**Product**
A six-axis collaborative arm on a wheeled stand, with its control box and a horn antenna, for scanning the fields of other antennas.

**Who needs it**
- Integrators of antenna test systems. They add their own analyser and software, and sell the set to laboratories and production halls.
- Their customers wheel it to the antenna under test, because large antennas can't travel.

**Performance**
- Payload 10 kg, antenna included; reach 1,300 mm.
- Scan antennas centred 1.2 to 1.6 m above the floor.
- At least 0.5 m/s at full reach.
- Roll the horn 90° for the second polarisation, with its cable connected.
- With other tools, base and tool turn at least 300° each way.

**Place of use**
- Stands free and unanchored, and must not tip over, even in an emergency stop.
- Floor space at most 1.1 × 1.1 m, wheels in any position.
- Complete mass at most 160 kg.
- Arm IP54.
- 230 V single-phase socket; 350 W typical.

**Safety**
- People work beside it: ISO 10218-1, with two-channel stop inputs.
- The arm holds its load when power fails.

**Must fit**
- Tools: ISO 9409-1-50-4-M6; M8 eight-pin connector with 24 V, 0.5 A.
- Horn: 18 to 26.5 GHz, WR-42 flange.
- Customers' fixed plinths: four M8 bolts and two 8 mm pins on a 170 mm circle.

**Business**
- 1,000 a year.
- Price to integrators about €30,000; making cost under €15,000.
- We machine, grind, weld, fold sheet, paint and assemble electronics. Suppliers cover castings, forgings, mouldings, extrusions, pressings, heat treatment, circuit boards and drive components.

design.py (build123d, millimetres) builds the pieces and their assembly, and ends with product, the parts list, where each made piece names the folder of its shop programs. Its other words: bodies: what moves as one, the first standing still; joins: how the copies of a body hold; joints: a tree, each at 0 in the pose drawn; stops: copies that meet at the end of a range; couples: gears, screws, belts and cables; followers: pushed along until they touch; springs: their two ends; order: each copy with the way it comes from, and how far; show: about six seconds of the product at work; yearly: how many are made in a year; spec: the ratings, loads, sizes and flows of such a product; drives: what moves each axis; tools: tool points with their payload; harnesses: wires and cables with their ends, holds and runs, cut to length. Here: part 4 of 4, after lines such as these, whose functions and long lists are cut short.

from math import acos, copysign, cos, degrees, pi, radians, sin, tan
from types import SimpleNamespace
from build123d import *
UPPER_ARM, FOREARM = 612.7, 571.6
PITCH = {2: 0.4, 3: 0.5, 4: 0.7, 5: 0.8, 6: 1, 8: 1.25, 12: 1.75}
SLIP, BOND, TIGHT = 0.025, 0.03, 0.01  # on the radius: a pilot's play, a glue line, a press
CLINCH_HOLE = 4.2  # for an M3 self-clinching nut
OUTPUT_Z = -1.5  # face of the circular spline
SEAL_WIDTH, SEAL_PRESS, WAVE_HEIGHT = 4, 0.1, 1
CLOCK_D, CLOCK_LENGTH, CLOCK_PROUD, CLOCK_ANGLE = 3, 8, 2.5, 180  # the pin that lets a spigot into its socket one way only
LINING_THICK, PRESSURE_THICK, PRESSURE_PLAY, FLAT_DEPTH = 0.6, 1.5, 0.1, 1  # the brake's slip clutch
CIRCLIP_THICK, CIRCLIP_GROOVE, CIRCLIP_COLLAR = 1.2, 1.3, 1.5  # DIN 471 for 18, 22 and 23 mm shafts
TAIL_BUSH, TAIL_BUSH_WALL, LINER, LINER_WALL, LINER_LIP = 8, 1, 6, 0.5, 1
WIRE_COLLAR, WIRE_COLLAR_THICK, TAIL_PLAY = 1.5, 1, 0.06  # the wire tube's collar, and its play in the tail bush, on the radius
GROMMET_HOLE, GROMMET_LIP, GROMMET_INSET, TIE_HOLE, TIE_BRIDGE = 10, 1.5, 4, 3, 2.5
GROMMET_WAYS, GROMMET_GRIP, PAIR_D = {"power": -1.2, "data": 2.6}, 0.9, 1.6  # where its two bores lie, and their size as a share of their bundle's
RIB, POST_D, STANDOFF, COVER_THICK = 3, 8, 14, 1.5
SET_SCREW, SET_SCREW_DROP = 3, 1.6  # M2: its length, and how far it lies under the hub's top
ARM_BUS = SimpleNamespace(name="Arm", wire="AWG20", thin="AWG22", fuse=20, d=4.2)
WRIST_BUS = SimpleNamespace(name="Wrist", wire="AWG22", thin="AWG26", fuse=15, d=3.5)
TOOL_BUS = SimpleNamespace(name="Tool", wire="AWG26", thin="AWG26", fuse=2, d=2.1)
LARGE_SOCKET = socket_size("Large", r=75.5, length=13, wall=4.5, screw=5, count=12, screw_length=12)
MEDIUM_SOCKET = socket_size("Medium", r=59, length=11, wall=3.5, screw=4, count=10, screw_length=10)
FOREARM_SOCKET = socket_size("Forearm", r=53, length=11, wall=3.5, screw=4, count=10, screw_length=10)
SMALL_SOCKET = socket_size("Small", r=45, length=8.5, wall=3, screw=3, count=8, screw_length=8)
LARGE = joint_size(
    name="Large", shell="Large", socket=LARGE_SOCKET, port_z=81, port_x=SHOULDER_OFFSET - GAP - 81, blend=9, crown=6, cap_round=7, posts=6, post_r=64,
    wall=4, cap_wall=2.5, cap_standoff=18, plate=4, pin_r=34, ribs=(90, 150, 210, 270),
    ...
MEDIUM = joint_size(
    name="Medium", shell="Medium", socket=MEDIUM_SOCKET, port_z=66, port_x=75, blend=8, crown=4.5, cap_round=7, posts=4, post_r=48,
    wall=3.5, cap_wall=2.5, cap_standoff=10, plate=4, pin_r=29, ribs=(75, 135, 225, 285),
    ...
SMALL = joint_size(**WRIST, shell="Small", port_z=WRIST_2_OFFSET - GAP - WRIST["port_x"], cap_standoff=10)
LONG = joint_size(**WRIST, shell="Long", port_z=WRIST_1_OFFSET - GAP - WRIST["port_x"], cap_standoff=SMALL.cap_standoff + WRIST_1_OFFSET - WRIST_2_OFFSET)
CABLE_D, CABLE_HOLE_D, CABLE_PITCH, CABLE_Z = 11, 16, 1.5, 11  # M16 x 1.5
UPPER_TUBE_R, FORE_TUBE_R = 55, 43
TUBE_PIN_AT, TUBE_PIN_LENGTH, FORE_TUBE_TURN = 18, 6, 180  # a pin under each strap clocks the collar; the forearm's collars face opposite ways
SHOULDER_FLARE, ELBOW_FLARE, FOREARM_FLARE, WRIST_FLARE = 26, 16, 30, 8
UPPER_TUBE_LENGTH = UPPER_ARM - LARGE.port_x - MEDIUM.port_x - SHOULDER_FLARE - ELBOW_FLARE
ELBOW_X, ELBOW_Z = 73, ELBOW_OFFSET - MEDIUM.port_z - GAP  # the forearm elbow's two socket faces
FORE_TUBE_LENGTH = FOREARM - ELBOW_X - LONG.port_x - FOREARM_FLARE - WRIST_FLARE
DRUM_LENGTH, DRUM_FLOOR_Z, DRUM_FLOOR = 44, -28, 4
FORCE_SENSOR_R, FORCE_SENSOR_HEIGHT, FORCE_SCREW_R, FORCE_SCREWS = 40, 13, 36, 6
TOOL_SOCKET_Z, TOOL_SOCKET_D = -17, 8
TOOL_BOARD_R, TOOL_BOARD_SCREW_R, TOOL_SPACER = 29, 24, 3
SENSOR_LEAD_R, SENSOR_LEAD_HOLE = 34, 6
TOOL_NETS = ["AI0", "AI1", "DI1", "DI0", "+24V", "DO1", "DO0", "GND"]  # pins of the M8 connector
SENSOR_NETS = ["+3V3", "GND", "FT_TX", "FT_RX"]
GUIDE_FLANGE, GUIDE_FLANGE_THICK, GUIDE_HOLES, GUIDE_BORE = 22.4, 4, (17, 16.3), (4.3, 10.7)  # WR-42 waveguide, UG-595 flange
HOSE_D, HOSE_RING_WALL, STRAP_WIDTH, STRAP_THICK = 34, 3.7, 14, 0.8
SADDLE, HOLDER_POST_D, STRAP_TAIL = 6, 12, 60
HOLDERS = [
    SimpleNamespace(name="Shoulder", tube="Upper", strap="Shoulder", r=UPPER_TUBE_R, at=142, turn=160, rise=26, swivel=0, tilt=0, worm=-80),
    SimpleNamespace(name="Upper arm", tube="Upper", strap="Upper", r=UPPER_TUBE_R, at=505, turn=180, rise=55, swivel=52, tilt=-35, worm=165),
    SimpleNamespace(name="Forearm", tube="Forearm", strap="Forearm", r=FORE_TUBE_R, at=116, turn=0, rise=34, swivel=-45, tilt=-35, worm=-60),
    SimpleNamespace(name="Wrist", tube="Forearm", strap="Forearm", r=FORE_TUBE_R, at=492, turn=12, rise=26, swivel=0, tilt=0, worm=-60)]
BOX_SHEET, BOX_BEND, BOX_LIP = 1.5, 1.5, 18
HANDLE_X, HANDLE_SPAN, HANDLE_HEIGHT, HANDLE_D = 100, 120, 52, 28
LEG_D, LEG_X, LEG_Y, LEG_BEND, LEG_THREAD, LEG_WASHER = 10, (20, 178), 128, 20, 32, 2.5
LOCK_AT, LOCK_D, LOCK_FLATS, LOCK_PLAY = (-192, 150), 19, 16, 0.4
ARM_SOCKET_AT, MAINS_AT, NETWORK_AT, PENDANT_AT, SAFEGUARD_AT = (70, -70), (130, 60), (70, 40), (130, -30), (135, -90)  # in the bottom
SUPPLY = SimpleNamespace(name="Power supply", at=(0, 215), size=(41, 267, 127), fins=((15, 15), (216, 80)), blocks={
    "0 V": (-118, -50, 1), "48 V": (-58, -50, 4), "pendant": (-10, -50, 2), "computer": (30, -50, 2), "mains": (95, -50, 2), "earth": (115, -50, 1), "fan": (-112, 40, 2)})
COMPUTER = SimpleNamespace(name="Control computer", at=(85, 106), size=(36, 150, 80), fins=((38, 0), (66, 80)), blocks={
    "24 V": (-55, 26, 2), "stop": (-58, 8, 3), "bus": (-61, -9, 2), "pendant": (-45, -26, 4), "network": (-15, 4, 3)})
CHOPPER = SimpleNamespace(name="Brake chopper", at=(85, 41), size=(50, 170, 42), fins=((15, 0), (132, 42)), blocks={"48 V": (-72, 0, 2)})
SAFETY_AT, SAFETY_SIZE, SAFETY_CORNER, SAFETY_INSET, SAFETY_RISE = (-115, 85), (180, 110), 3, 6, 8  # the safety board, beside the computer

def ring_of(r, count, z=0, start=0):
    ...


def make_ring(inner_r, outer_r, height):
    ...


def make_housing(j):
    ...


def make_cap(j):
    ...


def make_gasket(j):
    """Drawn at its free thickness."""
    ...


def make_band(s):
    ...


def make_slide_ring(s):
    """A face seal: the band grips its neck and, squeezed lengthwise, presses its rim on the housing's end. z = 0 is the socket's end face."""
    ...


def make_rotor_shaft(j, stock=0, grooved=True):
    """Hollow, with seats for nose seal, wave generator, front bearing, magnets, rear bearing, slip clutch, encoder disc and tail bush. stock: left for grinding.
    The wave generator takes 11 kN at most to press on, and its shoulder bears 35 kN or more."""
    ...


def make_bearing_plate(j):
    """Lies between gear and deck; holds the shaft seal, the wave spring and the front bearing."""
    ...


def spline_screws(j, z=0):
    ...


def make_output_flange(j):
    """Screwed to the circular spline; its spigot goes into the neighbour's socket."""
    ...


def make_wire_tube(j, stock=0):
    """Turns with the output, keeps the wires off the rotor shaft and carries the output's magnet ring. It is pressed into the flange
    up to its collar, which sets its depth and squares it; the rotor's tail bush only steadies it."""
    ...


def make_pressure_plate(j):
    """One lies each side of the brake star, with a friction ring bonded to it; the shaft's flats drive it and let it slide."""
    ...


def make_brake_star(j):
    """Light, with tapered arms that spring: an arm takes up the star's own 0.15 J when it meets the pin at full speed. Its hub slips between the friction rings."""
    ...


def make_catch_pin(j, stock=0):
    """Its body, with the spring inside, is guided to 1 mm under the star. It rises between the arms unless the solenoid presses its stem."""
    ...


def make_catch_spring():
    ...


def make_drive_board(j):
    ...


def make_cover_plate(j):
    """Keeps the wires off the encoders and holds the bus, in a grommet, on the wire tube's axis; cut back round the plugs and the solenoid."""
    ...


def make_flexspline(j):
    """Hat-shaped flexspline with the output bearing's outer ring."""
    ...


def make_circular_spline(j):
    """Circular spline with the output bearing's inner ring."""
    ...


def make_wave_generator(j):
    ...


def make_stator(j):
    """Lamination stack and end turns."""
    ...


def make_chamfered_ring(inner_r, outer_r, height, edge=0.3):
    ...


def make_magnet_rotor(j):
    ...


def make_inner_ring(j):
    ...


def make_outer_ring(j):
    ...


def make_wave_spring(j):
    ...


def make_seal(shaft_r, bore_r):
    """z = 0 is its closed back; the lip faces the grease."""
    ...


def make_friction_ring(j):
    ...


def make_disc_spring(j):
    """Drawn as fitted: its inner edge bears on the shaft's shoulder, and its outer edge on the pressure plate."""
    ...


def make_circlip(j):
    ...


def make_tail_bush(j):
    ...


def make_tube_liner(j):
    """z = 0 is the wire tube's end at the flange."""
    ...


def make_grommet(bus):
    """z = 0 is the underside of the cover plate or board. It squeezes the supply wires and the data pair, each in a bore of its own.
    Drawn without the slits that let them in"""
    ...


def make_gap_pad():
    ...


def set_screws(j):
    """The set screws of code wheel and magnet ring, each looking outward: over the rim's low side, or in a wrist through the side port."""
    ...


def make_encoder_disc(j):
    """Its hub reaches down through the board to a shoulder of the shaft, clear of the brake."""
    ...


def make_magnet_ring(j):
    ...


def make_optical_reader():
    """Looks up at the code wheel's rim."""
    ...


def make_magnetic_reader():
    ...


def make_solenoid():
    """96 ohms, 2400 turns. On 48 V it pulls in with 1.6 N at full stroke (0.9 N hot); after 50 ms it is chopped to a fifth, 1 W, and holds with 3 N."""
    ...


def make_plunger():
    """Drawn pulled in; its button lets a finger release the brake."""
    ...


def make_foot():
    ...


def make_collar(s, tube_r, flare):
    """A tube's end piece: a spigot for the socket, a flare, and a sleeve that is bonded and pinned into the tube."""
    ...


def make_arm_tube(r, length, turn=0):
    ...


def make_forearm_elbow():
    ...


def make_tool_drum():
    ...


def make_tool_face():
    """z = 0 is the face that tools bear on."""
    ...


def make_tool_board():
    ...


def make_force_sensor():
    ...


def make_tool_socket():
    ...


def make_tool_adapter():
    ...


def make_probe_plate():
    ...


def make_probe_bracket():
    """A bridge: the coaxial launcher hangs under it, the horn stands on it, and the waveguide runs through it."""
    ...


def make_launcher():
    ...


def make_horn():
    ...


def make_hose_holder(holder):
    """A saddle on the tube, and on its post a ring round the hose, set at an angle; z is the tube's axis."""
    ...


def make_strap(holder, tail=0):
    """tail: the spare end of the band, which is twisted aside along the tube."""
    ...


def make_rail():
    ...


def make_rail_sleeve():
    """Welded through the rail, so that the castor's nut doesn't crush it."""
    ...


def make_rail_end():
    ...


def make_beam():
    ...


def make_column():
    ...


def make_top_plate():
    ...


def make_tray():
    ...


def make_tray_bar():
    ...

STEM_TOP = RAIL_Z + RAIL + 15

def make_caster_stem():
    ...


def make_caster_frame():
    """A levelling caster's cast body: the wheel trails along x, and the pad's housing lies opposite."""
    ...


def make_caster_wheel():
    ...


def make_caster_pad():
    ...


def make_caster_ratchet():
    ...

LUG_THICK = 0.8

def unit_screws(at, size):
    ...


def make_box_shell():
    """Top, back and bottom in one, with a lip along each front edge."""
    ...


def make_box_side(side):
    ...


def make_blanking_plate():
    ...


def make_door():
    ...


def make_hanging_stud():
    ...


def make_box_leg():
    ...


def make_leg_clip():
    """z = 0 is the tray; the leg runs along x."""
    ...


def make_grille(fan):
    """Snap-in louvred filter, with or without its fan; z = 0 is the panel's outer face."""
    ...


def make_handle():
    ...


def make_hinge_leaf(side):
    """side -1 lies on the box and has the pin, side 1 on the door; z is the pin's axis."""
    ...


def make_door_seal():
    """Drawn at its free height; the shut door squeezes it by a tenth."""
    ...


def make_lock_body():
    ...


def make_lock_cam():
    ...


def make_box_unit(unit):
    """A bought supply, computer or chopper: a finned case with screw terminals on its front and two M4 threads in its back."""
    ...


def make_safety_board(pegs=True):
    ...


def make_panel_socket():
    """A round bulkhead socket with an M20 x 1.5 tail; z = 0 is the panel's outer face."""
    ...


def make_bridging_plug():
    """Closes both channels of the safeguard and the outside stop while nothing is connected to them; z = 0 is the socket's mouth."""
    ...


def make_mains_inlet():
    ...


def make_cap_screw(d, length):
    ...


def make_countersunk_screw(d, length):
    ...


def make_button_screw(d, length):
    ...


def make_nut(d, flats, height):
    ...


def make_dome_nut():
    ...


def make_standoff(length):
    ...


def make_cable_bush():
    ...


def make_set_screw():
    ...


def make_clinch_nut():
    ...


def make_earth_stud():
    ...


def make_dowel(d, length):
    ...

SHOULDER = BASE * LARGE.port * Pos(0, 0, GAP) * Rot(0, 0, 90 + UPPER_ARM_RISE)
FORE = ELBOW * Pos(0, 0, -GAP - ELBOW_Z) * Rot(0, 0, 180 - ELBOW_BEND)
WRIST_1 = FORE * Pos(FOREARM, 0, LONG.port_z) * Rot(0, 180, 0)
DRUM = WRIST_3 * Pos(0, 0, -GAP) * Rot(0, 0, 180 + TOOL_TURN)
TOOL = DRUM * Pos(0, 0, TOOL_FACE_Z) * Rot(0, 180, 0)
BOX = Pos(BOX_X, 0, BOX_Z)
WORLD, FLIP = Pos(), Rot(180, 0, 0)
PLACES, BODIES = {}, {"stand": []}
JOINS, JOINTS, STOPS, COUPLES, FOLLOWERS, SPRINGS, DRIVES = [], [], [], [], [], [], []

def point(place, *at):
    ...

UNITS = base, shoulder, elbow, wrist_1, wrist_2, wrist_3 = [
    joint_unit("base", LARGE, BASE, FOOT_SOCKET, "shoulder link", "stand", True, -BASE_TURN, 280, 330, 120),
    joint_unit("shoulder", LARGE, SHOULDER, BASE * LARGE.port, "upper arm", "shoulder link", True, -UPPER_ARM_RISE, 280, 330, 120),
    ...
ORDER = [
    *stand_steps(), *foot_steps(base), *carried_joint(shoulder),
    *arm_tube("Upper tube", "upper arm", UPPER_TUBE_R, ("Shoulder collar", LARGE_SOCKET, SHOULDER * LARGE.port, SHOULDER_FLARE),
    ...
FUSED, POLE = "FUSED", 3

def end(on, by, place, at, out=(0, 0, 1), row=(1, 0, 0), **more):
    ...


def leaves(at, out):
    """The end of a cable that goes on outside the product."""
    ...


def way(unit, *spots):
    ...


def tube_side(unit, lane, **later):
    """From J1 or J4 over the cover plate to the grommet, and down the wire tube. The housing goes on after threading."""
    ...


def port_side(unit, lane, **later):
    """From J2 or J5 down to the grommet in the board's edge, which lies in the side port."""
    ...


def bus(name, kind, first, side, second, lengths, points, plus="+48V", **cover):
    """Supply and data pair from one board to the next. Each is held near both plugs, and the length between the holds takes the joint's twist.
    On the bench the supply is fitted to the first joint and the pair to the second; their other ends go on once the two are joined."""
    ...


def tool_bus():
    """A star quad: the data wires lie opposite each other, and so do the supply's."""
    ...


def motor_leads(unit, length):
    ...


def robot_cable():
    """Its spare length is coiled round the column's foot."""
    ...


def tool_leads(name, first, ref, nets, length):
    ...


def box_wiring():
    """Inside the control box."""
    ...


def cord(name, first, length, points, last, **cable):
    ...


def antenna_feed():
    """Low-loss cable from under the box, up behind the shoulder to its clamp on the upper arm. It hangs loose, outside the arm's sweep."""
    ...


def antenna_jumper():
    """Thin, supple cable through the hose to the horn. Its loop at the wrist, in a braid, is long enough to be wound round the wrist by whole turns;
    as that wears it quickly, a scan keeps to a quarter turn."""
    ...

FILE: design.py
HARNESSES = [
    robot_cable(),
    *bus("Shoulder", ARM_BUS, shoulder, tube_side, base, (250, 250),
         [way(base, (66, -8 * side, 72), (68, -22 * side, 84), (66, -10 * side, 104)) for side in (1, -1)]),
    *bus("Upper arm", ARM_BUS, shoulder, port_side, elbow, (580, 565),
         [[point(SHOULDER, x, 0, LARGE.port_z + rise) for x in (160, UPPER_ARM - 140)] for rise in (0, 10)], cover="braid"),
    *bus("Forearm", WRIST_BUS, elbow, tube_side, wrist_1, (735, 735),
         [[point(FORE, ELBOW_X, y, 0), point(FORE, FOREARM - 90, y, 0), point(WRIST_1, 48, y, 68)] for y in (-3, 6)], f"{FUSED}>+48V"),
    # in a wrist 120 mm on the axis take the twist, and one open bend leads on to the next grommet
    *[harness for first, second in ((wrist_1, wrist_2), (wrist_2, wrist_3)) for harness in bus(
        second.axis.capitalize(), WRIST_BUS, first, tube_side, second, (138, 136), [[point(second.place, 40, y, 65)] for y in (-0.5, 3)])],
    tool_bus(),
    *[motor_leads(unit, {"Large": 105, "Medium": 93, "Small": 76}[unit.name]) for unit in UNITS],
    tool_leads("Tool connector", end("Tool socket-1", "lead", DRUM, (SMALL.r - 6, 0, TOOL_SOCKET_Z), (-1, 0, 0), (0, 1, 0)), "J2", TOOL_NETS, 26),
    tool_leads("Force sensor", end("Force sensor-1", "lead", DRUM, (-SENSOR_LEAD_R, 0, DRUM_FLOOR_Z - DRUM_FLOOR), row=(0, 1, 0)), "J3", SENSOR_NETS, 18),
    *box_wiring(),
    cord("Mains cord", end("Mains inlet-1", "C13", BOX, (*MAINS_AT, -3), (0, 0, -1)), 1220,
         [[275, 110, 170], [245, 190, 140], [170, 215, 45], [52, 228, 5], [-63, 250, 5], [-170, 331, 5], [-300, 450, 5], [-420, 540, 5]], leaves([-630, 580, 5], [1, 0, 0]),
         kind="3x1.0 mains cord, black", d=7, amps=8),
    cord("Pendant cable", end("Pendant socket-1", "M23 12", BOX, (*PENDANT_AT, -14), (0, 0, -1), exit=[0, 1, 0], keyed="coding S"), 325,
         [[300, 35, 190], [335, 110, 180]], leaves([345, 270, 150], [0, -0.8, 0.6]), kind="12x0.25 screened pendant cable, black", d=7, amps=1),
    cord("Network cable", end("Network socket-1", "RJ45", BOX, (*NETWORK_AT, -14), (0, 0, -1)), 650,
         [[170, 70, 180], [60, 125, 165], [-60, 120, 165], [-179, 60, 187], [-257, 60, 233]], leaves([-337, 60, 285], [0.8, 0, -0.6]), kind="Cat6 blue", d=5.5),
    antenna_feed(), antenna_jumper()]


# ================================================================ assembly
def copies(piece, shape):
    return [place * shape for place in PLACES[piece]]


if __name__ == "__main__":
    assembly = Compound(children=[
        *copies("Beam", make_beam()),  # Beam
        *copies("Column", make_column()),  # Column
        *copies("Top plate", make_top_plate()),  # Top plate
        *copies("Rail", make_rail()),  # Rail
        *copies("Rail end", make_rail_end()),  # Rail end
        *copies("Rail sleeve", make_rail_sleeve()),  # Rail sleeve
        *copies("Tray", make_tray()),  # Tray
        *copies("Tray bar", make_tray_bar()),  # Tray bar
        *copies("Caster stem", make_caster_stem()),  # Caster stem
        *copies("Caster frame", make_caster_frame()),  # Caster frame
        *copies("Caster ratchet", make_caster_ratchet()),  # Caster ratchet
        *copies("Caster pad", make_caster_pad()),  # Caster pad
        *copies("Caster wheel", make_caster_wheel()),  # Caster wheel
        *copies("Foot", make_foot()),  # Foot
        *copies("Cable bush", make_cable_bush()),  # Cable bush
        *copies("Large housing", make_housing(LARGE)),  # Large housing
        *copies("Large cap", make_cap(LARGE)),  # Large cap
        *copies("Large gasket", make_gasket(LARGE)),  # Large gasket
        *copies("Large rotor shaft", make_rotor_shaft(LARGE)),  # Large rotor shaft
        *copies("Large bearing plate", make_bearing_plate(LARGE)),  # Large bearing plate
        *copies("Large output flange", make_output_flange(LARGE)),  # Large output flange
        *copies("Large wire tube", make_wire_tube(LARGE)),  # Large wire tube
        *copies("Large brake star", make_brake_star(LARGE)),  # Large brake star
        *copies("Large drive board", make_drive_board(LARGE)),  # Large drive board
        *copies("Large cover plate", make_cover_plate(LARGE)),  # Large cover plate
        *copies("Large flexspline", make_flexspline(LARGE)),  # Large flexspline
        *copies("Large circular spline", make_circular_spline(LARGE)),  # Large circular spline
        *copies("Large wave generator", make_wave_generator(LARGE)),  # Large wave generator
        *copies("Large stator", make_stator(LARGE)),  # Large stator
        *copies("Large magnet rotor", make_magnet_rotor(LARGE)),  # Large magnet rotor
        *copies("Large wave spring", make_wave_spring(LARGE)),  # Large wave spring
        *copies("Large friction ring", make_friction_ring(LARGE)),  # Large friction ring
        *copies("Large pressure plate", make_pressure_plate(LARGE)),  # Large pressure plate
        *copies("Large disc spring", make_disc_spring(LARGE)),  # Large disc spring
        *copies("Large encoder disc", make_encoder_disc(LARGE)),  # Large encoder disc
        *copies("Large magnet ring", make_magnet_ring(LARGE)),  # Large magnet ring
        *copies("Large bearing inner ring", make_inner_ring(LARGE)),  # Large bearing inner ring
        *copies("Large bearing outer ring", make_outer_ring(LARGE)),  # Large bearing outer ring
        *copies("Large shaft seal", make_seal(LARGE.shaft_r, LARGE.seal_r)),  # Large shaft seal
        *copies("Large nose seal", make_seal(LARGE.nose_r, LARGE.nose_seal_r)),  # Large nose seal
        *copies("Large slide ring", make_slide_ring(LARGE_SOCKET)),  # Large slide ring
        *copies("Large band", make_band(LARGE_SOCKET)),  # Large band
        *copies("Medium housing", make_housing(MEDIUM)),  # Medium housing
        *copies("Medium cap", make_cap(MEDIUM)),  # Medium cap
        *copies("Medium gasket", make_gasket(MEDIUM)),  # Medium gasket
        *copies("Medium rotor shaft", make_rotor_shaft(MEDIUM)),  # Medium rotor shaft
        *copies("Medium bearing plate", make_bearing_plate(MEDIUM)),  # Medium bearing plate
        *copies("Medium output flange", make_output_flange(MEDIUM)),  # Medium output flange
        *copies("Medium wire tube", make_wire_tube(MEDIUM)),  # Medium wire tube
        *copies("Medium brake star", make_brake_star(MEDIUM)),  # Medium brake star
        *copies("Medium drive board", make_drive_board(MEDIUM)),  # Medium drive board
        *copies("Medium cover plate", make_cover_plate(MEDIUM)),  # Medium cover plate
        *copies("Medium flexspline", make_flexspline(MEDIUM)),  # Medium flexspline
        *copies("Medium circular spline", make_circular_spline(MEDIUM)),  # Medium circular spline
        *copies("Medium wave generator", make_wave_generator(MEDIUM)),  # Medium wave generator
        *copies("Medium stator", make_stator(MEDIUM)),  # Medium stator
        *copies("Medium magnet rotor", make_magnet_rotor(MEDIUM)),  # Medium magnet rotor
        *copies("Medium wave spring", make_wave_spring(MEDIUM)),  # Medium wave spring
        *copies("Medium friction ring", make_friction_ring(MEDIUM)),  # Medium friction ring
        *copies("Medium pressure plate", make_pressure_plate(MEDIUM)),  # Medium pressure plate
        *copies("Medium disc spring", make_disc_spring(MEDIUM)),  # Medium disc spring
        *copies("Medium encoder disc", make_encoder_disc(MEDIUM)),  # Medium encoder disc
        *copies("Medium magnet ring", make_magnet_ring(MEDIUM)),  # Medium magnet ring
        *copies("Medium bearing inner ring", make_inner_ring(MEDIUM)),  # Medium bearing inner ring
        *copies("Medium bearing outer ring", make_outer_ring(MEDIUM)),  # Medium bearing outer ring
        *copies("Medium shaft seal", make_seal(MEDIUM.shaft_r, MEDIUM.seal_r)),  # Medium shaft seal
        *copies("Medium nose seal", make_seal(MEDIUM.nose_r, MEDIUM.nose_seal_r)),  # Medium nose seal
        *copies("Medium slide ring", make_slide_ring(MEDIUM_SOCKET)),  # Medium slide ring
        *copies("Medium band", make_band(MEDIUM_SOCKET)),  # Medium band
        *copies("Small housing", make_housing(SMALL)),  # Small housing
        *copies("Small cap", make_cap(SMALL)),  # Small cap
        *copies("Small gasket", make_gasket(SMALL)),  # Small gasket
        *copies("Small rotor shaft", make_rotor_shaft(SMALL)),  # Small rotor shaft
        *copies("Small bearing plate", make_bearing_plate(SMALL)),  # Small bearing plate
        *copies("Small output flange", make_output_flange(SMALL)),  # Small output flange
        *copies("Small wire tube", make_wire_tube(SMALL)),  # Small wire tube
        *copies("Small brake star", make_brake_star(SMALL)),  # Small brake star
        *copies("Small drive board", make_drive_board(SMALL)),  # Small drive board
        *copies("Small cover plate", make_cover_plate(SMALL)),  # Small cover plate
        *copies("Small flexspline", make_flexspline(SMALL)),  # Small flexspline
        *copies("Small circular spline", make_circular_spline(SMALL)),  # Small circular spline
        *copies("Small wave generator", make_wave_generator(SMALL)),  # Small wave generator
        *copies("Small stator", make_stator(SMALL)),  # Small stator
        *copies("Small magnet rotor", make_magnet_rotor(SMALL)),  # Small magnet rotor
        *copies("Small wave spring", make_wave_spring(SMALL)),  # Small wave spring
        *copies("Small friction ring", make_friction_ring(SMALL)),  # Small friction ring
        *copies("Small pressure plate", make_pressure_plate(SMALL)),  # Small pressure plate
        *copies("Small disc spring", make_disc_spring(SMALL)),  # Small disc spring
        *copies("Small encoder disc", make_encoder_disc(SMALL)),  # Small encoder disc
        *copies("Small magnet ring", make_magnet_ring(SMALL)),  # Small magnet ring
        *copies("Small bearing inner ring", make_inner_ring(SMALL)),  # Small bearing inner ring
        *copies("Small bearing outer ring", make_outer_ring(SMALL)),  # Small bearing outer ring
        *copies("Small shaft seal", make_seal(SMALL.shaft_r, SMALL.seal_r)),  # Small shaft seal
        *copies("Small nose seal", make_seal(SMALL.nose_r, SMALL.nose_seal_r)),  # Small nose seal
        *copies("Small slide ring", make_slide_ring(SMALL_SOCKET)),  # Small slide ring
        *copies("Small band", make_band(SMALL_SOCKET)),  # Small band
        *copies("Long housing", make_housing(LONG)),  # Long housing
        *copies("Forearm band", make_band(FOREARM_SOCKET)),  # Forearm band
        *copies("Long catch pin", make_catch_pin(LARGE)),  # Long catch pin
        *copies("Short catch pin", make_catch_pin(SMALL)),  # Short catch pin
        *copies("Catch spring", make_catch_spring()),  # Catch spring
        *copies("Brake solenoid", make_solenoid()),  # Brake solenoid
        *copies("Brake plunger", make_plunger()),  # Brake plunger
        *copies("Optical reader", make_optical_reader()),  # Optical reader
        *copies("Magnetic reader", make_magnetic_reader()),  # Magnetic reader
        *copies("Circlip 23", make_circlip(LARGE)),  # Circlip 23
        *copies("Circlip 22", make_circlip(MEDIUM)),  # Circlip 22
        *copies("Circlip 18", make_circlip(SMALL)),  # Circlip 18
        *copies("Tail bush 16", make_tail_bush(LARGE)),  # Tail bush 16
        *copies("Tail bush 12", make_tail_bush(SMALL)),  # Tail bush 12
        *copies("Tube liner 16", make_tube_liner(LARGE)),  # Tube liner 16
        *copies("Tube liner 12", make_tube_liner(SMALL)),  # Tube liner 12
        *copies("Arm bus grommet", make_grommet(ARM_BUS)),  # Arm bus grommet
        *copies("Wrist bus grommet", make_grommet(WRIST_BUS)),  # Wrist bus grommet
        *copies("Tool bus grommet", make_grommet(TOOL_BUS)),  # Tool bus grommet
        *copies("Gap pad", make_gap_pad()),  # Gap pad
        *copies("Upper tube", make_arm_tube(UPPER_TUBE_R, UPPER_TUBE_LENGTH)),  # Upper tube
        *copies("Shoulder collar", make_collar(LARGE_SOCKET, UPPER_TUBE_R, SHOULDER_FLARE)),  # Shoulder collar
        *copies("Elbow collar", make_collar(MEDIUM_SOCKET, UPPER_TUBE_R, ELBOW_FLARE)),  # Elbow collar
        *copies("Forearm elbow", make_forearm_elbow()),  # Forearm elbow
        *copies("Forearm tube", make_arm_tube(FORE_TUBE_R, FORE_TUBE_LENGTH, FORE_TUBE_TURN)),  # Forearm tube
        *copies("Forearm collar", make_collar(FOREARM_SOCKET, FORE_TUBE_R, FOREARM_FLARE)),  # Forearm collar
        *copies("Wrist collar", make_collar(SMALL_SOCKET, FORE_TUBE_R, WRIST_FLARE)),  # Wrist collar
        *copies("Tool drum", make_tool_drum()),  # Tool drum
        *copies("Force sensor", make_force_sensor()),  # Force sensor
        *copies("Tool face", make_tool_face()),  # Tool face
        *copies("Tool socket", make_tool_socket()),  # Tool socket
        *copies("Tool board", make_tool_board()),  # Tool board
        *copies("Board spacer", make_ring(1.6, 3, TOOL_SPACER)),  # Board spacer
        *copies("Tool adapter", make_tool_adapter()),  # Tool adapter
        *copies("Probe plate", make_probe_plate()),  # Probe plate
        *copies("Probe bracket", make_probe_bracket()),  # Probe bracket
        *copies("Launcher", make_launcher()),  # Launcher
        *copies("Horn", make_horn()),  # Horn
        *copies("Shoulder strap", make_strap(HOLDERS[0], STRAP_TAIL)),  # Shoulder strap
        *copies("Upper strap", make_strap(HOLDERS[1])),  # Upper strap
        *copies("Shoulder hose holder", make_hose_holder(HOLDERS[0])),  # Shoulder hose holder
        *copies("Upper arm hose holder", make_hose_holder(HOLDERS[1])),  # Upper arm hose holder
        *copies("Forearm strap", make_strap(HOLDERS[2])),  # Forearm strap
        *copies("Forearm hose holder", make_hose_holder(HOLDERS[2])),  # Forearm hose holder
        *copies("Wrist hose holder", make_hose_holder(HOLDERS[3])),  # Wrist hose holder
        *copies("Box shell", make_box_shell()),  # Box shell
        *copies("Near side panel", make_box_side(-1)),  # Near side panel
        *copies("Far side panel", make_box_side(1)),  # Far side panel
        *copies("Blanking plate", make_blanking_plate()),  # Blanking plate
        *copies("Door", make_door()),  # Door
        *copies("Door seal", make_door_seal()),  # Door seal
        *copies("Hinge box leaf", make_hinge_leaf(-1)),  # Hinge box leaf
        *copies("Hinge door leaf", make_hinge_leaf(1)),  # Hinge door leaf
        *copies("Lock body", make_lock_body()),  # Lock body
        *copies("Lock cam", make_lock_cam()),  # Lock cam
        *copies("Lock bezel", make_chamfered_ring(LOCK_D / 2, 14, 4)),  # Lock bezel
        *copies("Hanging stud", make_hanging_stud()),  # Hanging stud
        *copies("Handle", make_handle()),  # Handle
        *copies("Box leg", make_box_leg()),  # Box leg
        *copies("Leg clip", make_leg_clip()),  # Leg clip
        *copies("Leg washer", make_ring(5.25, 15, LEG_WASHER)),  # Leg washer
        *copies("Filter fan", make_grille(fan=True)),  # Filter fan
        *copies("Outlet filter", make_grille(fan=False)),  # Outlet filter
        *copies("Power supply", make_box_unit(SUPPLY)),  # Power supply
        *copies("Control computer", make_box_unit(COMPUTER)),  # Control computer
        *copies("Safety board", make_safety_board()),  # Safety board
        *copies("Brake chopper", make_box_unit(CHOPPER)),  # Brake chopper
        *copies("Arm socket", make_panel_socket()),  # Arm socket
        *copies("Network socket", make_panel_socket()),  # Network socket
        *copies("Pendant socket", make_panel_socket()),  # Pendant socket
        *copies("Safeguard socket", make_panel_socket()),  # Safeguard socket
        *copies("Bridging plug", make_bridging_plug()),  # Bridging plug
        *copies("Mains inlet", make_mains_inlet()),  # Mains inlet
        *copies("Cap screw M3x12", make_cap_screw(3, 12)),  # Cap screw M3x12
        *copies("Cap screw M3x14", make_cap_screw(3, 14)),  # Cap screw M3x14
        *copies("Cap screw M3x30", make_cap_screw(3, 30)),  # Cap screw M3x30
        *copies("Cap screw M4x10", make_cap_screw(4, 10)),  # Cap screw M4x10
        *copies("Cap screw M4x14", make_cap_screw(4, 14)),  # Cap screw M4x14
        *copies("Cap screw M4x35", make_cap_screw(4, 35)),  # Cap screw M4x35
        *copies("Cap screw M5x16", make_cap_screw(5, 16)),  # Cap screw M5x16
        *copies("Cap screw M5x45", make_cap_screw(5, 45)),  # Cap screw M5x45
        *copies("Cap screw M6x16", make_cap_screw(6, 16)),  # Cap screw M6x16
        *copies("Cap screw M8x30", make_cap_screw(8, 30)),  # Cap screw M8x30
        *copies("Countersunk screw M3x6", make_countersunk_screw(3, 6)),  # Countersunk screw M3x6
        *copies("Countersunk screw M3x8", make_countersunk_screw(3, 8)),  # Countersunk screw M3x8
        *copies("Countersunk screw M4x10", make_countersunk_screw(4, 10)),  # Countersunk screw M4x10
        *copies("Countersunk screw M4x12", make_countersunk_screw(4, 12)),  # Countersunk screw M4x12
        *copies("Countersunk screw M5x12", make_countersunk_screw(5, 12)),  # Countersunk screw M5x12
        *copies("Button screw M3x8", make_button_screw(3, 8)),  # Button screw M3x8
        *copies("Button screw M4x8", make_button_screw(4, 8)),  # Button screw M4x8
        *copies("Button screw M6x12", make_button_screw(6, 12)),  # Button screw M6x12
        *copies("Standoff M3x10", make_standoff(10)),  # Standoff M3x10
        *copies("Standoff M3x14", make_standoff(14)),  # Standoff M3x14
        *copies("Standoff M3x18", make_standoff(18)),  # Standoff M3x18
        *copies("Standoff M3x25", make_standoff(25)),  # Standoff M3x25
        *copies("Nut M4", make_nut(4, 7, 3.2)),  # Nut M4
        *copies("Set screw M2x3", make_set_screw()),  # Set screw M2x3
        *copies("Clinch nut M3", make_clinch_nut()),  # Clinch nut M3
        *copies("Clinch standoff M3x8", make_ring(1.5, CLINCH_HOLE / 2, SAFETY_RISE)),  # Clinch standoff M3x8
        *copies("Sealing washer M3", make_ring(1.6, 3.5, 0.5)),  # Sealing washer M3
        *copies("Earth stud", make_earth_stud()),  # Earth stud
        *copies("Earth screw", make_cap_screw(4, 10)),  # Earth screw
        *copies("Earth nut", make_nut(4, 7, 3.2)),  # Earth nut
        *copies("Earth lock washer", make_ring(2.15, 4, LUG_THICK)),  # Earth lock washer
        *copies("Nut M5", make_nut(5, 8, 4.7)),  # Nut M5
        *copies("Nut M10", make_nut(10, 16, 8.4)),  # Nut M10
        *copies("Lock nut M20", make_nut(20, 24, 6)),  # Lock nut M20
        *copies("Dome nut M12", make_dome_nut()),  # Dome nut M12
        *copies("Washer M12", make_ring(6.5, 12, 2.5)),  # Washer M12
        *copies("Dowel 8x20", make_dowel(8, 20)),  # Dowel 8x20
        *copies("Dowel 6x16", make_dowel(6, 16)),  # Dowel 6x16
        *copies("Dowel 3x8", make_dowel(CLOCK_D, CLOCK_LENGTH)),  # Dowel 3x8
        *copies("Dowel 3x6", make_dowel(CLOCK_D, TUBE_PIN_LENGTH)),  # Dowel 3x6
    ])


# ================================================================ product
ALUMINIUM, STEEL = "aluminium 6061-T6", "mild steel S235"
BRIGHT, JOINT_GREY, FRAME_GREY, BOX_GREY, CAP_BLUE = "aluminium", "#75726e paint", "#7d7b78 paint", "#8b8884 paint", "#a3bfd2 plastic"


def made(name, material, finish, **more):
    return {name: {"folder": name.lower().replace(" ", "_"), "material": material, "finish": finish, **more}}


def bought(name, what, material, finish, grams, **more):
    return {name: {"bought": what, "material": material, "finish": finish, "grams": grams, **more}}


def threads(d, spots, z0, z1, male=False, pitch=None):
    return [{"male": male, "d": d, "pitch": pitch or PITCH[d], "from": point(spot, 0, 0, z0), "to": point(spot, 0, 0, z1)} for spot in spots]


def joint_pieces(j):
    name, steel, (thick, free, force, grams) = j.name, "alloy steel 42CrMo4", j.disc_spring
    gear = f"strain wave reducer SHG-{j.gear}-100-2SO, rigid wave generator bored {2 * j.cam_r:g} H7 to order, with sealed crossed roller output bearing and O-rings"
    motor = f"frameless servo motor {2 * j.stator_r} x {j.stack}, 48 V, {j.motor}"
    return {
        **made(f"{name} cap", "PC-ABS", CAP_BLUE), **made(f"{name} gasket", "foam", "black rubber"),
        **made(f"{name} rotor shaft", steel, "steel"), **made(f"{name} bearing plate", ALUMINIUM, BRIGHT),
        **made(f"{name} output flange", "aluminium 7075-T6", BRIGHT), **made(f"{name} wire tube", "stainless steel 304", "steel"),
        **made(f"{name} brake star", "spring steel", "blackened steel"), **made(f"{name} drive board", "FR4", "green plastic"),
        **made(f"{name} cover plate", "aluminium 5052-H32", BRIGHT), **made(f"{name} slide ring", "PTFE", "black plastic"),
        **bought(f"{name} flexspline", gear, steel, "steel", round(0.5 * j.gear_grams)),
        **bought(f"{name} circular spline", gear, steel, "steel", round(0.38 * j.gear_grams),
                 threads=threads(j.screw, spline_screws(j), OUTPUT_Z, OUTPUT_Z + 10)),
        **bought(f"{name} wave generator", gear, steel, "steel", round(0.12 * j.gear_grams)),
        **bought(f"{name} stator", motor, "copper", "copper", j.stator_grams), **bought(f"{name} magnet rotor", motor, steel, "steel", j.rotor_grams),
        **{f"{name} bearing {ring} ring": {"bought": "BEARING " + j.bearing[0]} for ring in ("inner", "outer")},
        **bought(f"{name} wave spring", f"wave washer for a {j.bearing[2]} mm bearing, free height 2.5", "spring steel", "steel", 0.8),
        **bought(f"{name} shaft seal", f"shaft seal {j.bearing[1]}x{2 * j.seal_r}x{SEAL_WIDTH} NBR", "rubber NBR", "black rubber", 2),
        **bought(f"{name} nose seal", f"shaft seal {2 * j.nose_r:g}x{2 * j.nose_seal_r:g}x{SEAL_WIDTH} NBR", "rubber NBR", "black rubber", 2),
        **made(f"{name} pressure plate", "stainless steel 430", "steel"),
        **bought(f"{name} friction ring", f"organic friction lining for torque limiters, {2 * j.clutch_r:g} x {2 * j.star_seat_r + 1:g} x {LINING_THICK}, friction 0.35",
                 "phenolic laminate", "brown plastic", 0.4),
        **bought(f"{name} disc spring", f"disc spring {2 * j.clutch_r:g} x {2 * (j.star_seat_r + PRESSURE_PLAY):g} x {thick}, free height {free}, {force} N as fitted",
                 "spring steel", "blackened steel", grams),
        **bought(f"Circlip {2 * j.star_seat_r:g}", f"circlip DIN 471, {2 * j.star_seat_r:g} x {CIRCLIP_THICK}", "spring steel", "blackened steel", 1.4, flexible=True),
        **bought(f"Tail bush {2 * j.tube_r}", f"oiled sintered bronze bush {2 * j.tube_r} x {2 * (j.tube_r + TAIL_BUSH_WALL)} x {TAIL_BUSH}", "bronze", "brass", j.tube_r / 2.5),
        **bought(f"Tube liner {2 * j.tube_r}", f"flanged nylon edge bush for a {2 * j.tube_r} x 1 tube", "PA6", "white plastic", 0.3),
        **bought(f"{name} encoder disc", f"reflective code wheel {2 * j.encoder_r} mm on a {2 * j.tail_r:g} mm hub", ALUMINIUM, "chrome", 7,
                 threads=threads(2, set_screws(j)[:1], 0, -SET_SCREW)),
        **bought(f"{name} magnet ring", f"absolute magnetic encoder ring {2 * j.encoder_r} mm on a {2 * (j.tube_r - TAIL_PLAY + TIGHT):g} mm hub with a stop lip", "stainless steel 430", "blackened steel", 14,
                 threads=threads(2, set_screws(j)[1:], 0, -SET_SCREW))}


CASTER = "levelling castor, 50 mm wheel, ratchet pad with 14 mm stroke, M12 stem, 250 kg"
SOLENOID = "open-frame push solenoid with solder pins, 96 ohm: 48 V 24 W at 6% duty, 1.2 N at 2.5 mm; held at 1 W"
HINGE, LOCK = "butt hinge 40 x 36, stainless", "quarter-turn cam lock 19 mm"
STANDARDS = {"Cap screw": "ISO4762", "Countersunk screw": "ISO10642", "Button screw": "ISO7380", "Nut": "ISO4032", "Dome nut": "DIN1587", "Washer": "ISO7089", "Dowel": "ISO2338",
             "Set screw": "ISO4026", "Clinch nut": "CLINCH", "Clinch standoff": "STANDOFF", "Sealing washer": "NYLON"}

PIECES = {piece: {"bought": f"{STANDARDS[kind]} {size}"} for piece in PLACES for kind, _, size in [piece.rpartition(" ")] if kind in STANDARDS}

for entry in [
    *map(joint_pieces, (LARGE, MEDIUM, SMALL)),
    *[made(f"{j.shell} housing", "aluminium A356", JOINT_GREY) for j in (LARGE, MEDIUM, SMALL, LONG)],
    *[made(f"{s.name} band", "rubber NBR", "black rubber") for s in (LARGE_SOCKET, MEDIUM_SOCKET, FOREARM_SOCKET, SMALL_SOCKET)],
    *[made(name, STEEL, FRAME_GREY) for name in ("Beam", "Column", "Top plate", "Rail", "Rail end", "Rail sleeve")],
    *[made(name, "steel DC01", BOX_GREY) for name in ("Box shell", "Near side panel", "Far side panel", "Blanking plate", "Door")],
    *[made(name, ALUMINIUM, BRIGHT) for name in ("Foot", "Upper tube", "Forearm tube", "Shoulder collar", "Elbow collar", "Forearm collar", "Wrist collar",
                                                 "Tool drum", "Tool face", "Probe plate", "Probe bracket")],
    made("Forearm elbow", "aluminium A356", "#aaa7a2 paint"), made("Tool adapter", ALUMINIUM, "black anodised aluminium"),
    made("Tool board", "FR4", "green plastic"), made("Tray", "aluminium 5052-H32", BRIGHT), made("Tray bar", ALUMINIUM, BRIGHT),
    *[made(f"{size} catch pin", "alloy steel 42CrMo4", "steel") for size in ("Long", "Short")], made("Catch spring", "spring steel", "steel"),
    made("Hanging stud", "stainless steel 303", "steel"), made("Box leg", STEEL, "zinc steel"),
    bought("Brake solenoid", SOLENOID, STEEL, "zinc steel", 13), bought("Brake plunger", SOLENOID, STEEL, "steel", 2.5),
    bought("Optical reader", "three-channel reflective encoder reader, 3.3 V", "PBT-GF30", "black plastic", 0.2),
    bought("Magnetic reader", "absolute magnetic encoder read head, SSI, 3.3 V", "PBT-GF30", "black plastic", 1),
    bought("Force sensor", "sealed six-axis force and torque sensor 80 x 13, 500 N, 30 Nm, with lead", "aluminium 7075-T6", BRIGHT, 200,
           threads=threads(4, ring_of(FORCE_SCREW_R, FORCE_SCREWS, start=30), 0, -8) + threads(3, ring_of(FORCE_SCREW_R, FORCE_SCREWS, -FORCE_SENSOR_HEIGHT), 0, 7)),
    bought("Tool socket", "M8 panel connector, 8 pins, with leads", "brass C360", "chrome", 6, threads=threads(8, [WORLD], 0, -6, True, 0.5)),
    bought("Board spacer", "nylon spacer 3.2 x 6 x 3", "PA6", "white plastic", 0.1),
    *[bought(f"Standoff M3x{length}", f"hexagon male-female standoff M3 x {length}", "brass C360", "chrome", length / 6,
             threads=threads(3, [WORLD], 0, -6, True) + threads(3, [WORLD], length, length - 7)) for length in (STANDOFF, LARGE.cap_standoff, SMALL.cap_standoff, LONG.cap_standoff)],
    *[bought(f"{bus.name} bus grommet", f"slit gripping grommet for a {GROMMET_HOLE} mm hole, a {bus.d} mm bundle{pair}", "rubber EPDM", "black rubber", 0.4)
      for bus in (ARM_BUS, WRIST_BUS, TOOL_BUS) for pair in ["" if bus is TOOL_BUS else f" and a {PAIR_D} mm pair"]],
    bought("Gap pad", "self-adhesive insulating thermal gap pad 6 x 22 x 3.5, 6 W/mK", "silicone rubber", "grey rubber", 1.4),
    bought("Cable bush", "sealing strain relief bush M16 x 1.5 for 11 mm cable", "PA6", "dark grey plastic", 3, threads=threads(CABLE_HOLE_D, [WORLD], 0, -20, True, CABLE_PITCH)),
    bought("Launcher", "WR-42 waveguide to SMA adapter", "brass C360", "chrome", 30),
    bought("Horn", "WR-42 standard gain horn, 18 to 26.5 GHz", ALUMINIUM, "#456b8c paint", 70, threads=threads(3, GridLocations(*GUIDE_HOLES, 2, 2), 0, GUIDE_FLANGE_THICK)),
    *[bought(f"{h.name} hose holder", f"adjustable holder for {HOSE_D} mm conduit on a {2 * h.r} mm tube, " + (f"set at {h.swivel} and {h.tilt} degrees" if h is not HOLDERS[0] else "with a strain relief clamp"),
             "PA6", "black plastic", 20) for h in HOLDERS],
    *[bought(f"{h.strap} strap", f"worm-drive band clip {2 * h.r} x {STRAP_WIDTH}", "stainless steel 304", "steel", 35, flexible=True) for h in HOLDERS],
    bought("Caster stem", CASTER, STEEL, "blackened steel", 230, threads=threads(12, [WORLD], STEM_TOP, STEM_TOP - 30, True)),
    bought("Caster frame", CASTER, "aluminium A380", "black paint", 380), bought("Caster ratchet", CASTER, STEEL, "zinc steel", 110),
    bought("Caster pad", CASTER, STEEL, "black rubber", 90), bought("Caster wheel", CASTER, "PA6", "black plastic", 55),
    bought("Filter fan", "snap-in filter fan 24 V 5 W, 125 mm cut-out", "ABS", "black plastic", 420),
    bought("Outlet filter", "snap-in outlet filter, 125 mm cut-out", "ABS", "black plastic", 130),
    bought("Handle", "bow handle 120 mm, M6 inserts", "PA6-GF30", "black plastic", 90, threads=threads(6, GridLocations(0, HANDLE_SPAN, 1, 2), 0, 14)),
    bought("Door seal", "hollow EPDM door seal 10 x 26", "rubber EPDM", "black rubber", 150),
    *[bought(f"Hinge {side} leaf", HINGE, "stainless steel 304", "steel", 12) for side in ("box", "door")],
    bought("Lock body", LOCK, "zinc", "black paint", 45, threads=threads(LOCK_D, [WORLD], 4, -BOX_SHEET, True, 1)), bought("Lock cam", LOCK, STEEL, "zinc steel", 30),
    bought("Lock bezel", "bezel nut M19 x 1", "zinc", "black paint", 8, threads=threads(LOCK_D, [WORLD], 0, 4, pitch=1)),
    bought("Leg clip", "saddle clip DIN 72573, 10 mm", "steel DC01", "zinc steel", 5), bought("Leg washer", "large washer ISO 7093, 10.5 x 30 x 2.5", STEEL, "zinc steel", 12),
    *[bought(unit.name, what, "aluminium 5052-H32", BRIGHT, grams, threads=threads(4, map(Pos, unit_screws((0, 0), unit.size)), 0, 8)) for unit, what, grams in (
        (SUPPLY, "modular power supply 1800 W, 100-240 V to 48 V 32 A and 24 V 3 A, each output current-limited", 2100),
        (COMPUTER, "fanless industrial computer 24 V 20 W with RS-485, two Ethernet ports and 24 V inputs and outputs", 650),
        (CHOPPER, "shunt regulator for 48 V drives, set to 52 V, 2 kW peak and 100 W without end, with resistor and thermal cut-out", 600))],
    *[bought(name, what, "brass C360", "chrome", 45, threads=threads(20, [WORLD], 0, -10, True, 1.5) + threads(23, [WORLD], 14, 4, True, 1) * (name == "Safeguard socket"))
      for name, what in (("Arm socket", "M23 panel socket, 12 pins, 8 A a pin, coding N"), ("Network socket", "RJ45 bulkhead coupler"), ("Pendant socket", "M23 panel socket, 12 pins, coding S"),
                         ("Safeguard socket", "M23 panel socket, 9 pins"))],
    bought("Bridging plug", "M23 bridging plug, 9 pins: 1-2, 3-4, 5-6, 7-8", "zinc", "black plastic", 35, threads=threads(23, [WORLD], -8, 0, pitch=1)),
    bought("Lock nut M20", "lock nut M20 x 1.5", "brass C360", "chrome", 8, threads=threads(20, [WORLD], 0, 6, pitch=1.5)),
    {"Earth stud": {"bought": "STUD M4x12"}, "Earth nut": {"bought": "ISO4032 M4", "finish": "brass"}, "Earth screw": {"bought": "ISO4762 M4x10"}},
    bought("Earth lock washer", "serrated lock washer for M4", "spring steel", "zinc steel", 0.2),
    bought("Mains inlet", "IEC C14 inlet with switch and 10 A fuse, 250 V", "PA6 V0", "black plastic", 25),
    made("Safety board", "FR4", "green plastic"),
]:
    PIECES.update(entry)

product = {
    "name": "Six-axis collaborative arm on a wheeled pedestal",
    "yearly": 1000,
    "pieces": PIECES, "bodies": BODIES, "joins": JOINS, "joints": JOINTS, "stops": STOPS, "couples": COUPLES, "followers": FOLLOWERS, "springs": SPRINGS,
    "drives": DRIVES, "harnesses": HARNESSES, "order": ORDER,
    "tools": [{"on": "Tool face-1", "at": point(TOOL), "payload_kg": 10}],
    "show": [
        {"move": {"base": 25, "shoulder": -8, "elbow": 22, "wrist 1": 25, "wrist 2": -25, "wrist 3": -45}, "seconds": 1.2},
        {"move": {"base": -30, "wrist 2": 30}, "seconds": 1.8},
        {"move": {"shoulder": 22, "elbow": -25, "wrist 1": -30, "wrist 3": 45}, "seconds": 2.2},
        {"move": {"base": 25, "wrist 2": -25}, "seconds": 1.8},
        {"move": {"base": 0, "shoulder": 0, "elbow": 0, "wrist 1": 0, "wrist 2": 0, "wrist 3": 0}, "seconds": 1.5}],
    # the arm weighs 33.5 kg and the box 12 kg; stand and antenna are estimated at 95 kg
    "spec": {"grams": 140500, "volts": 230, "watts": 350, "mates": [["Tool face-1", "PCD 50"], ["Foot-1", "PCD 170"]]},
}
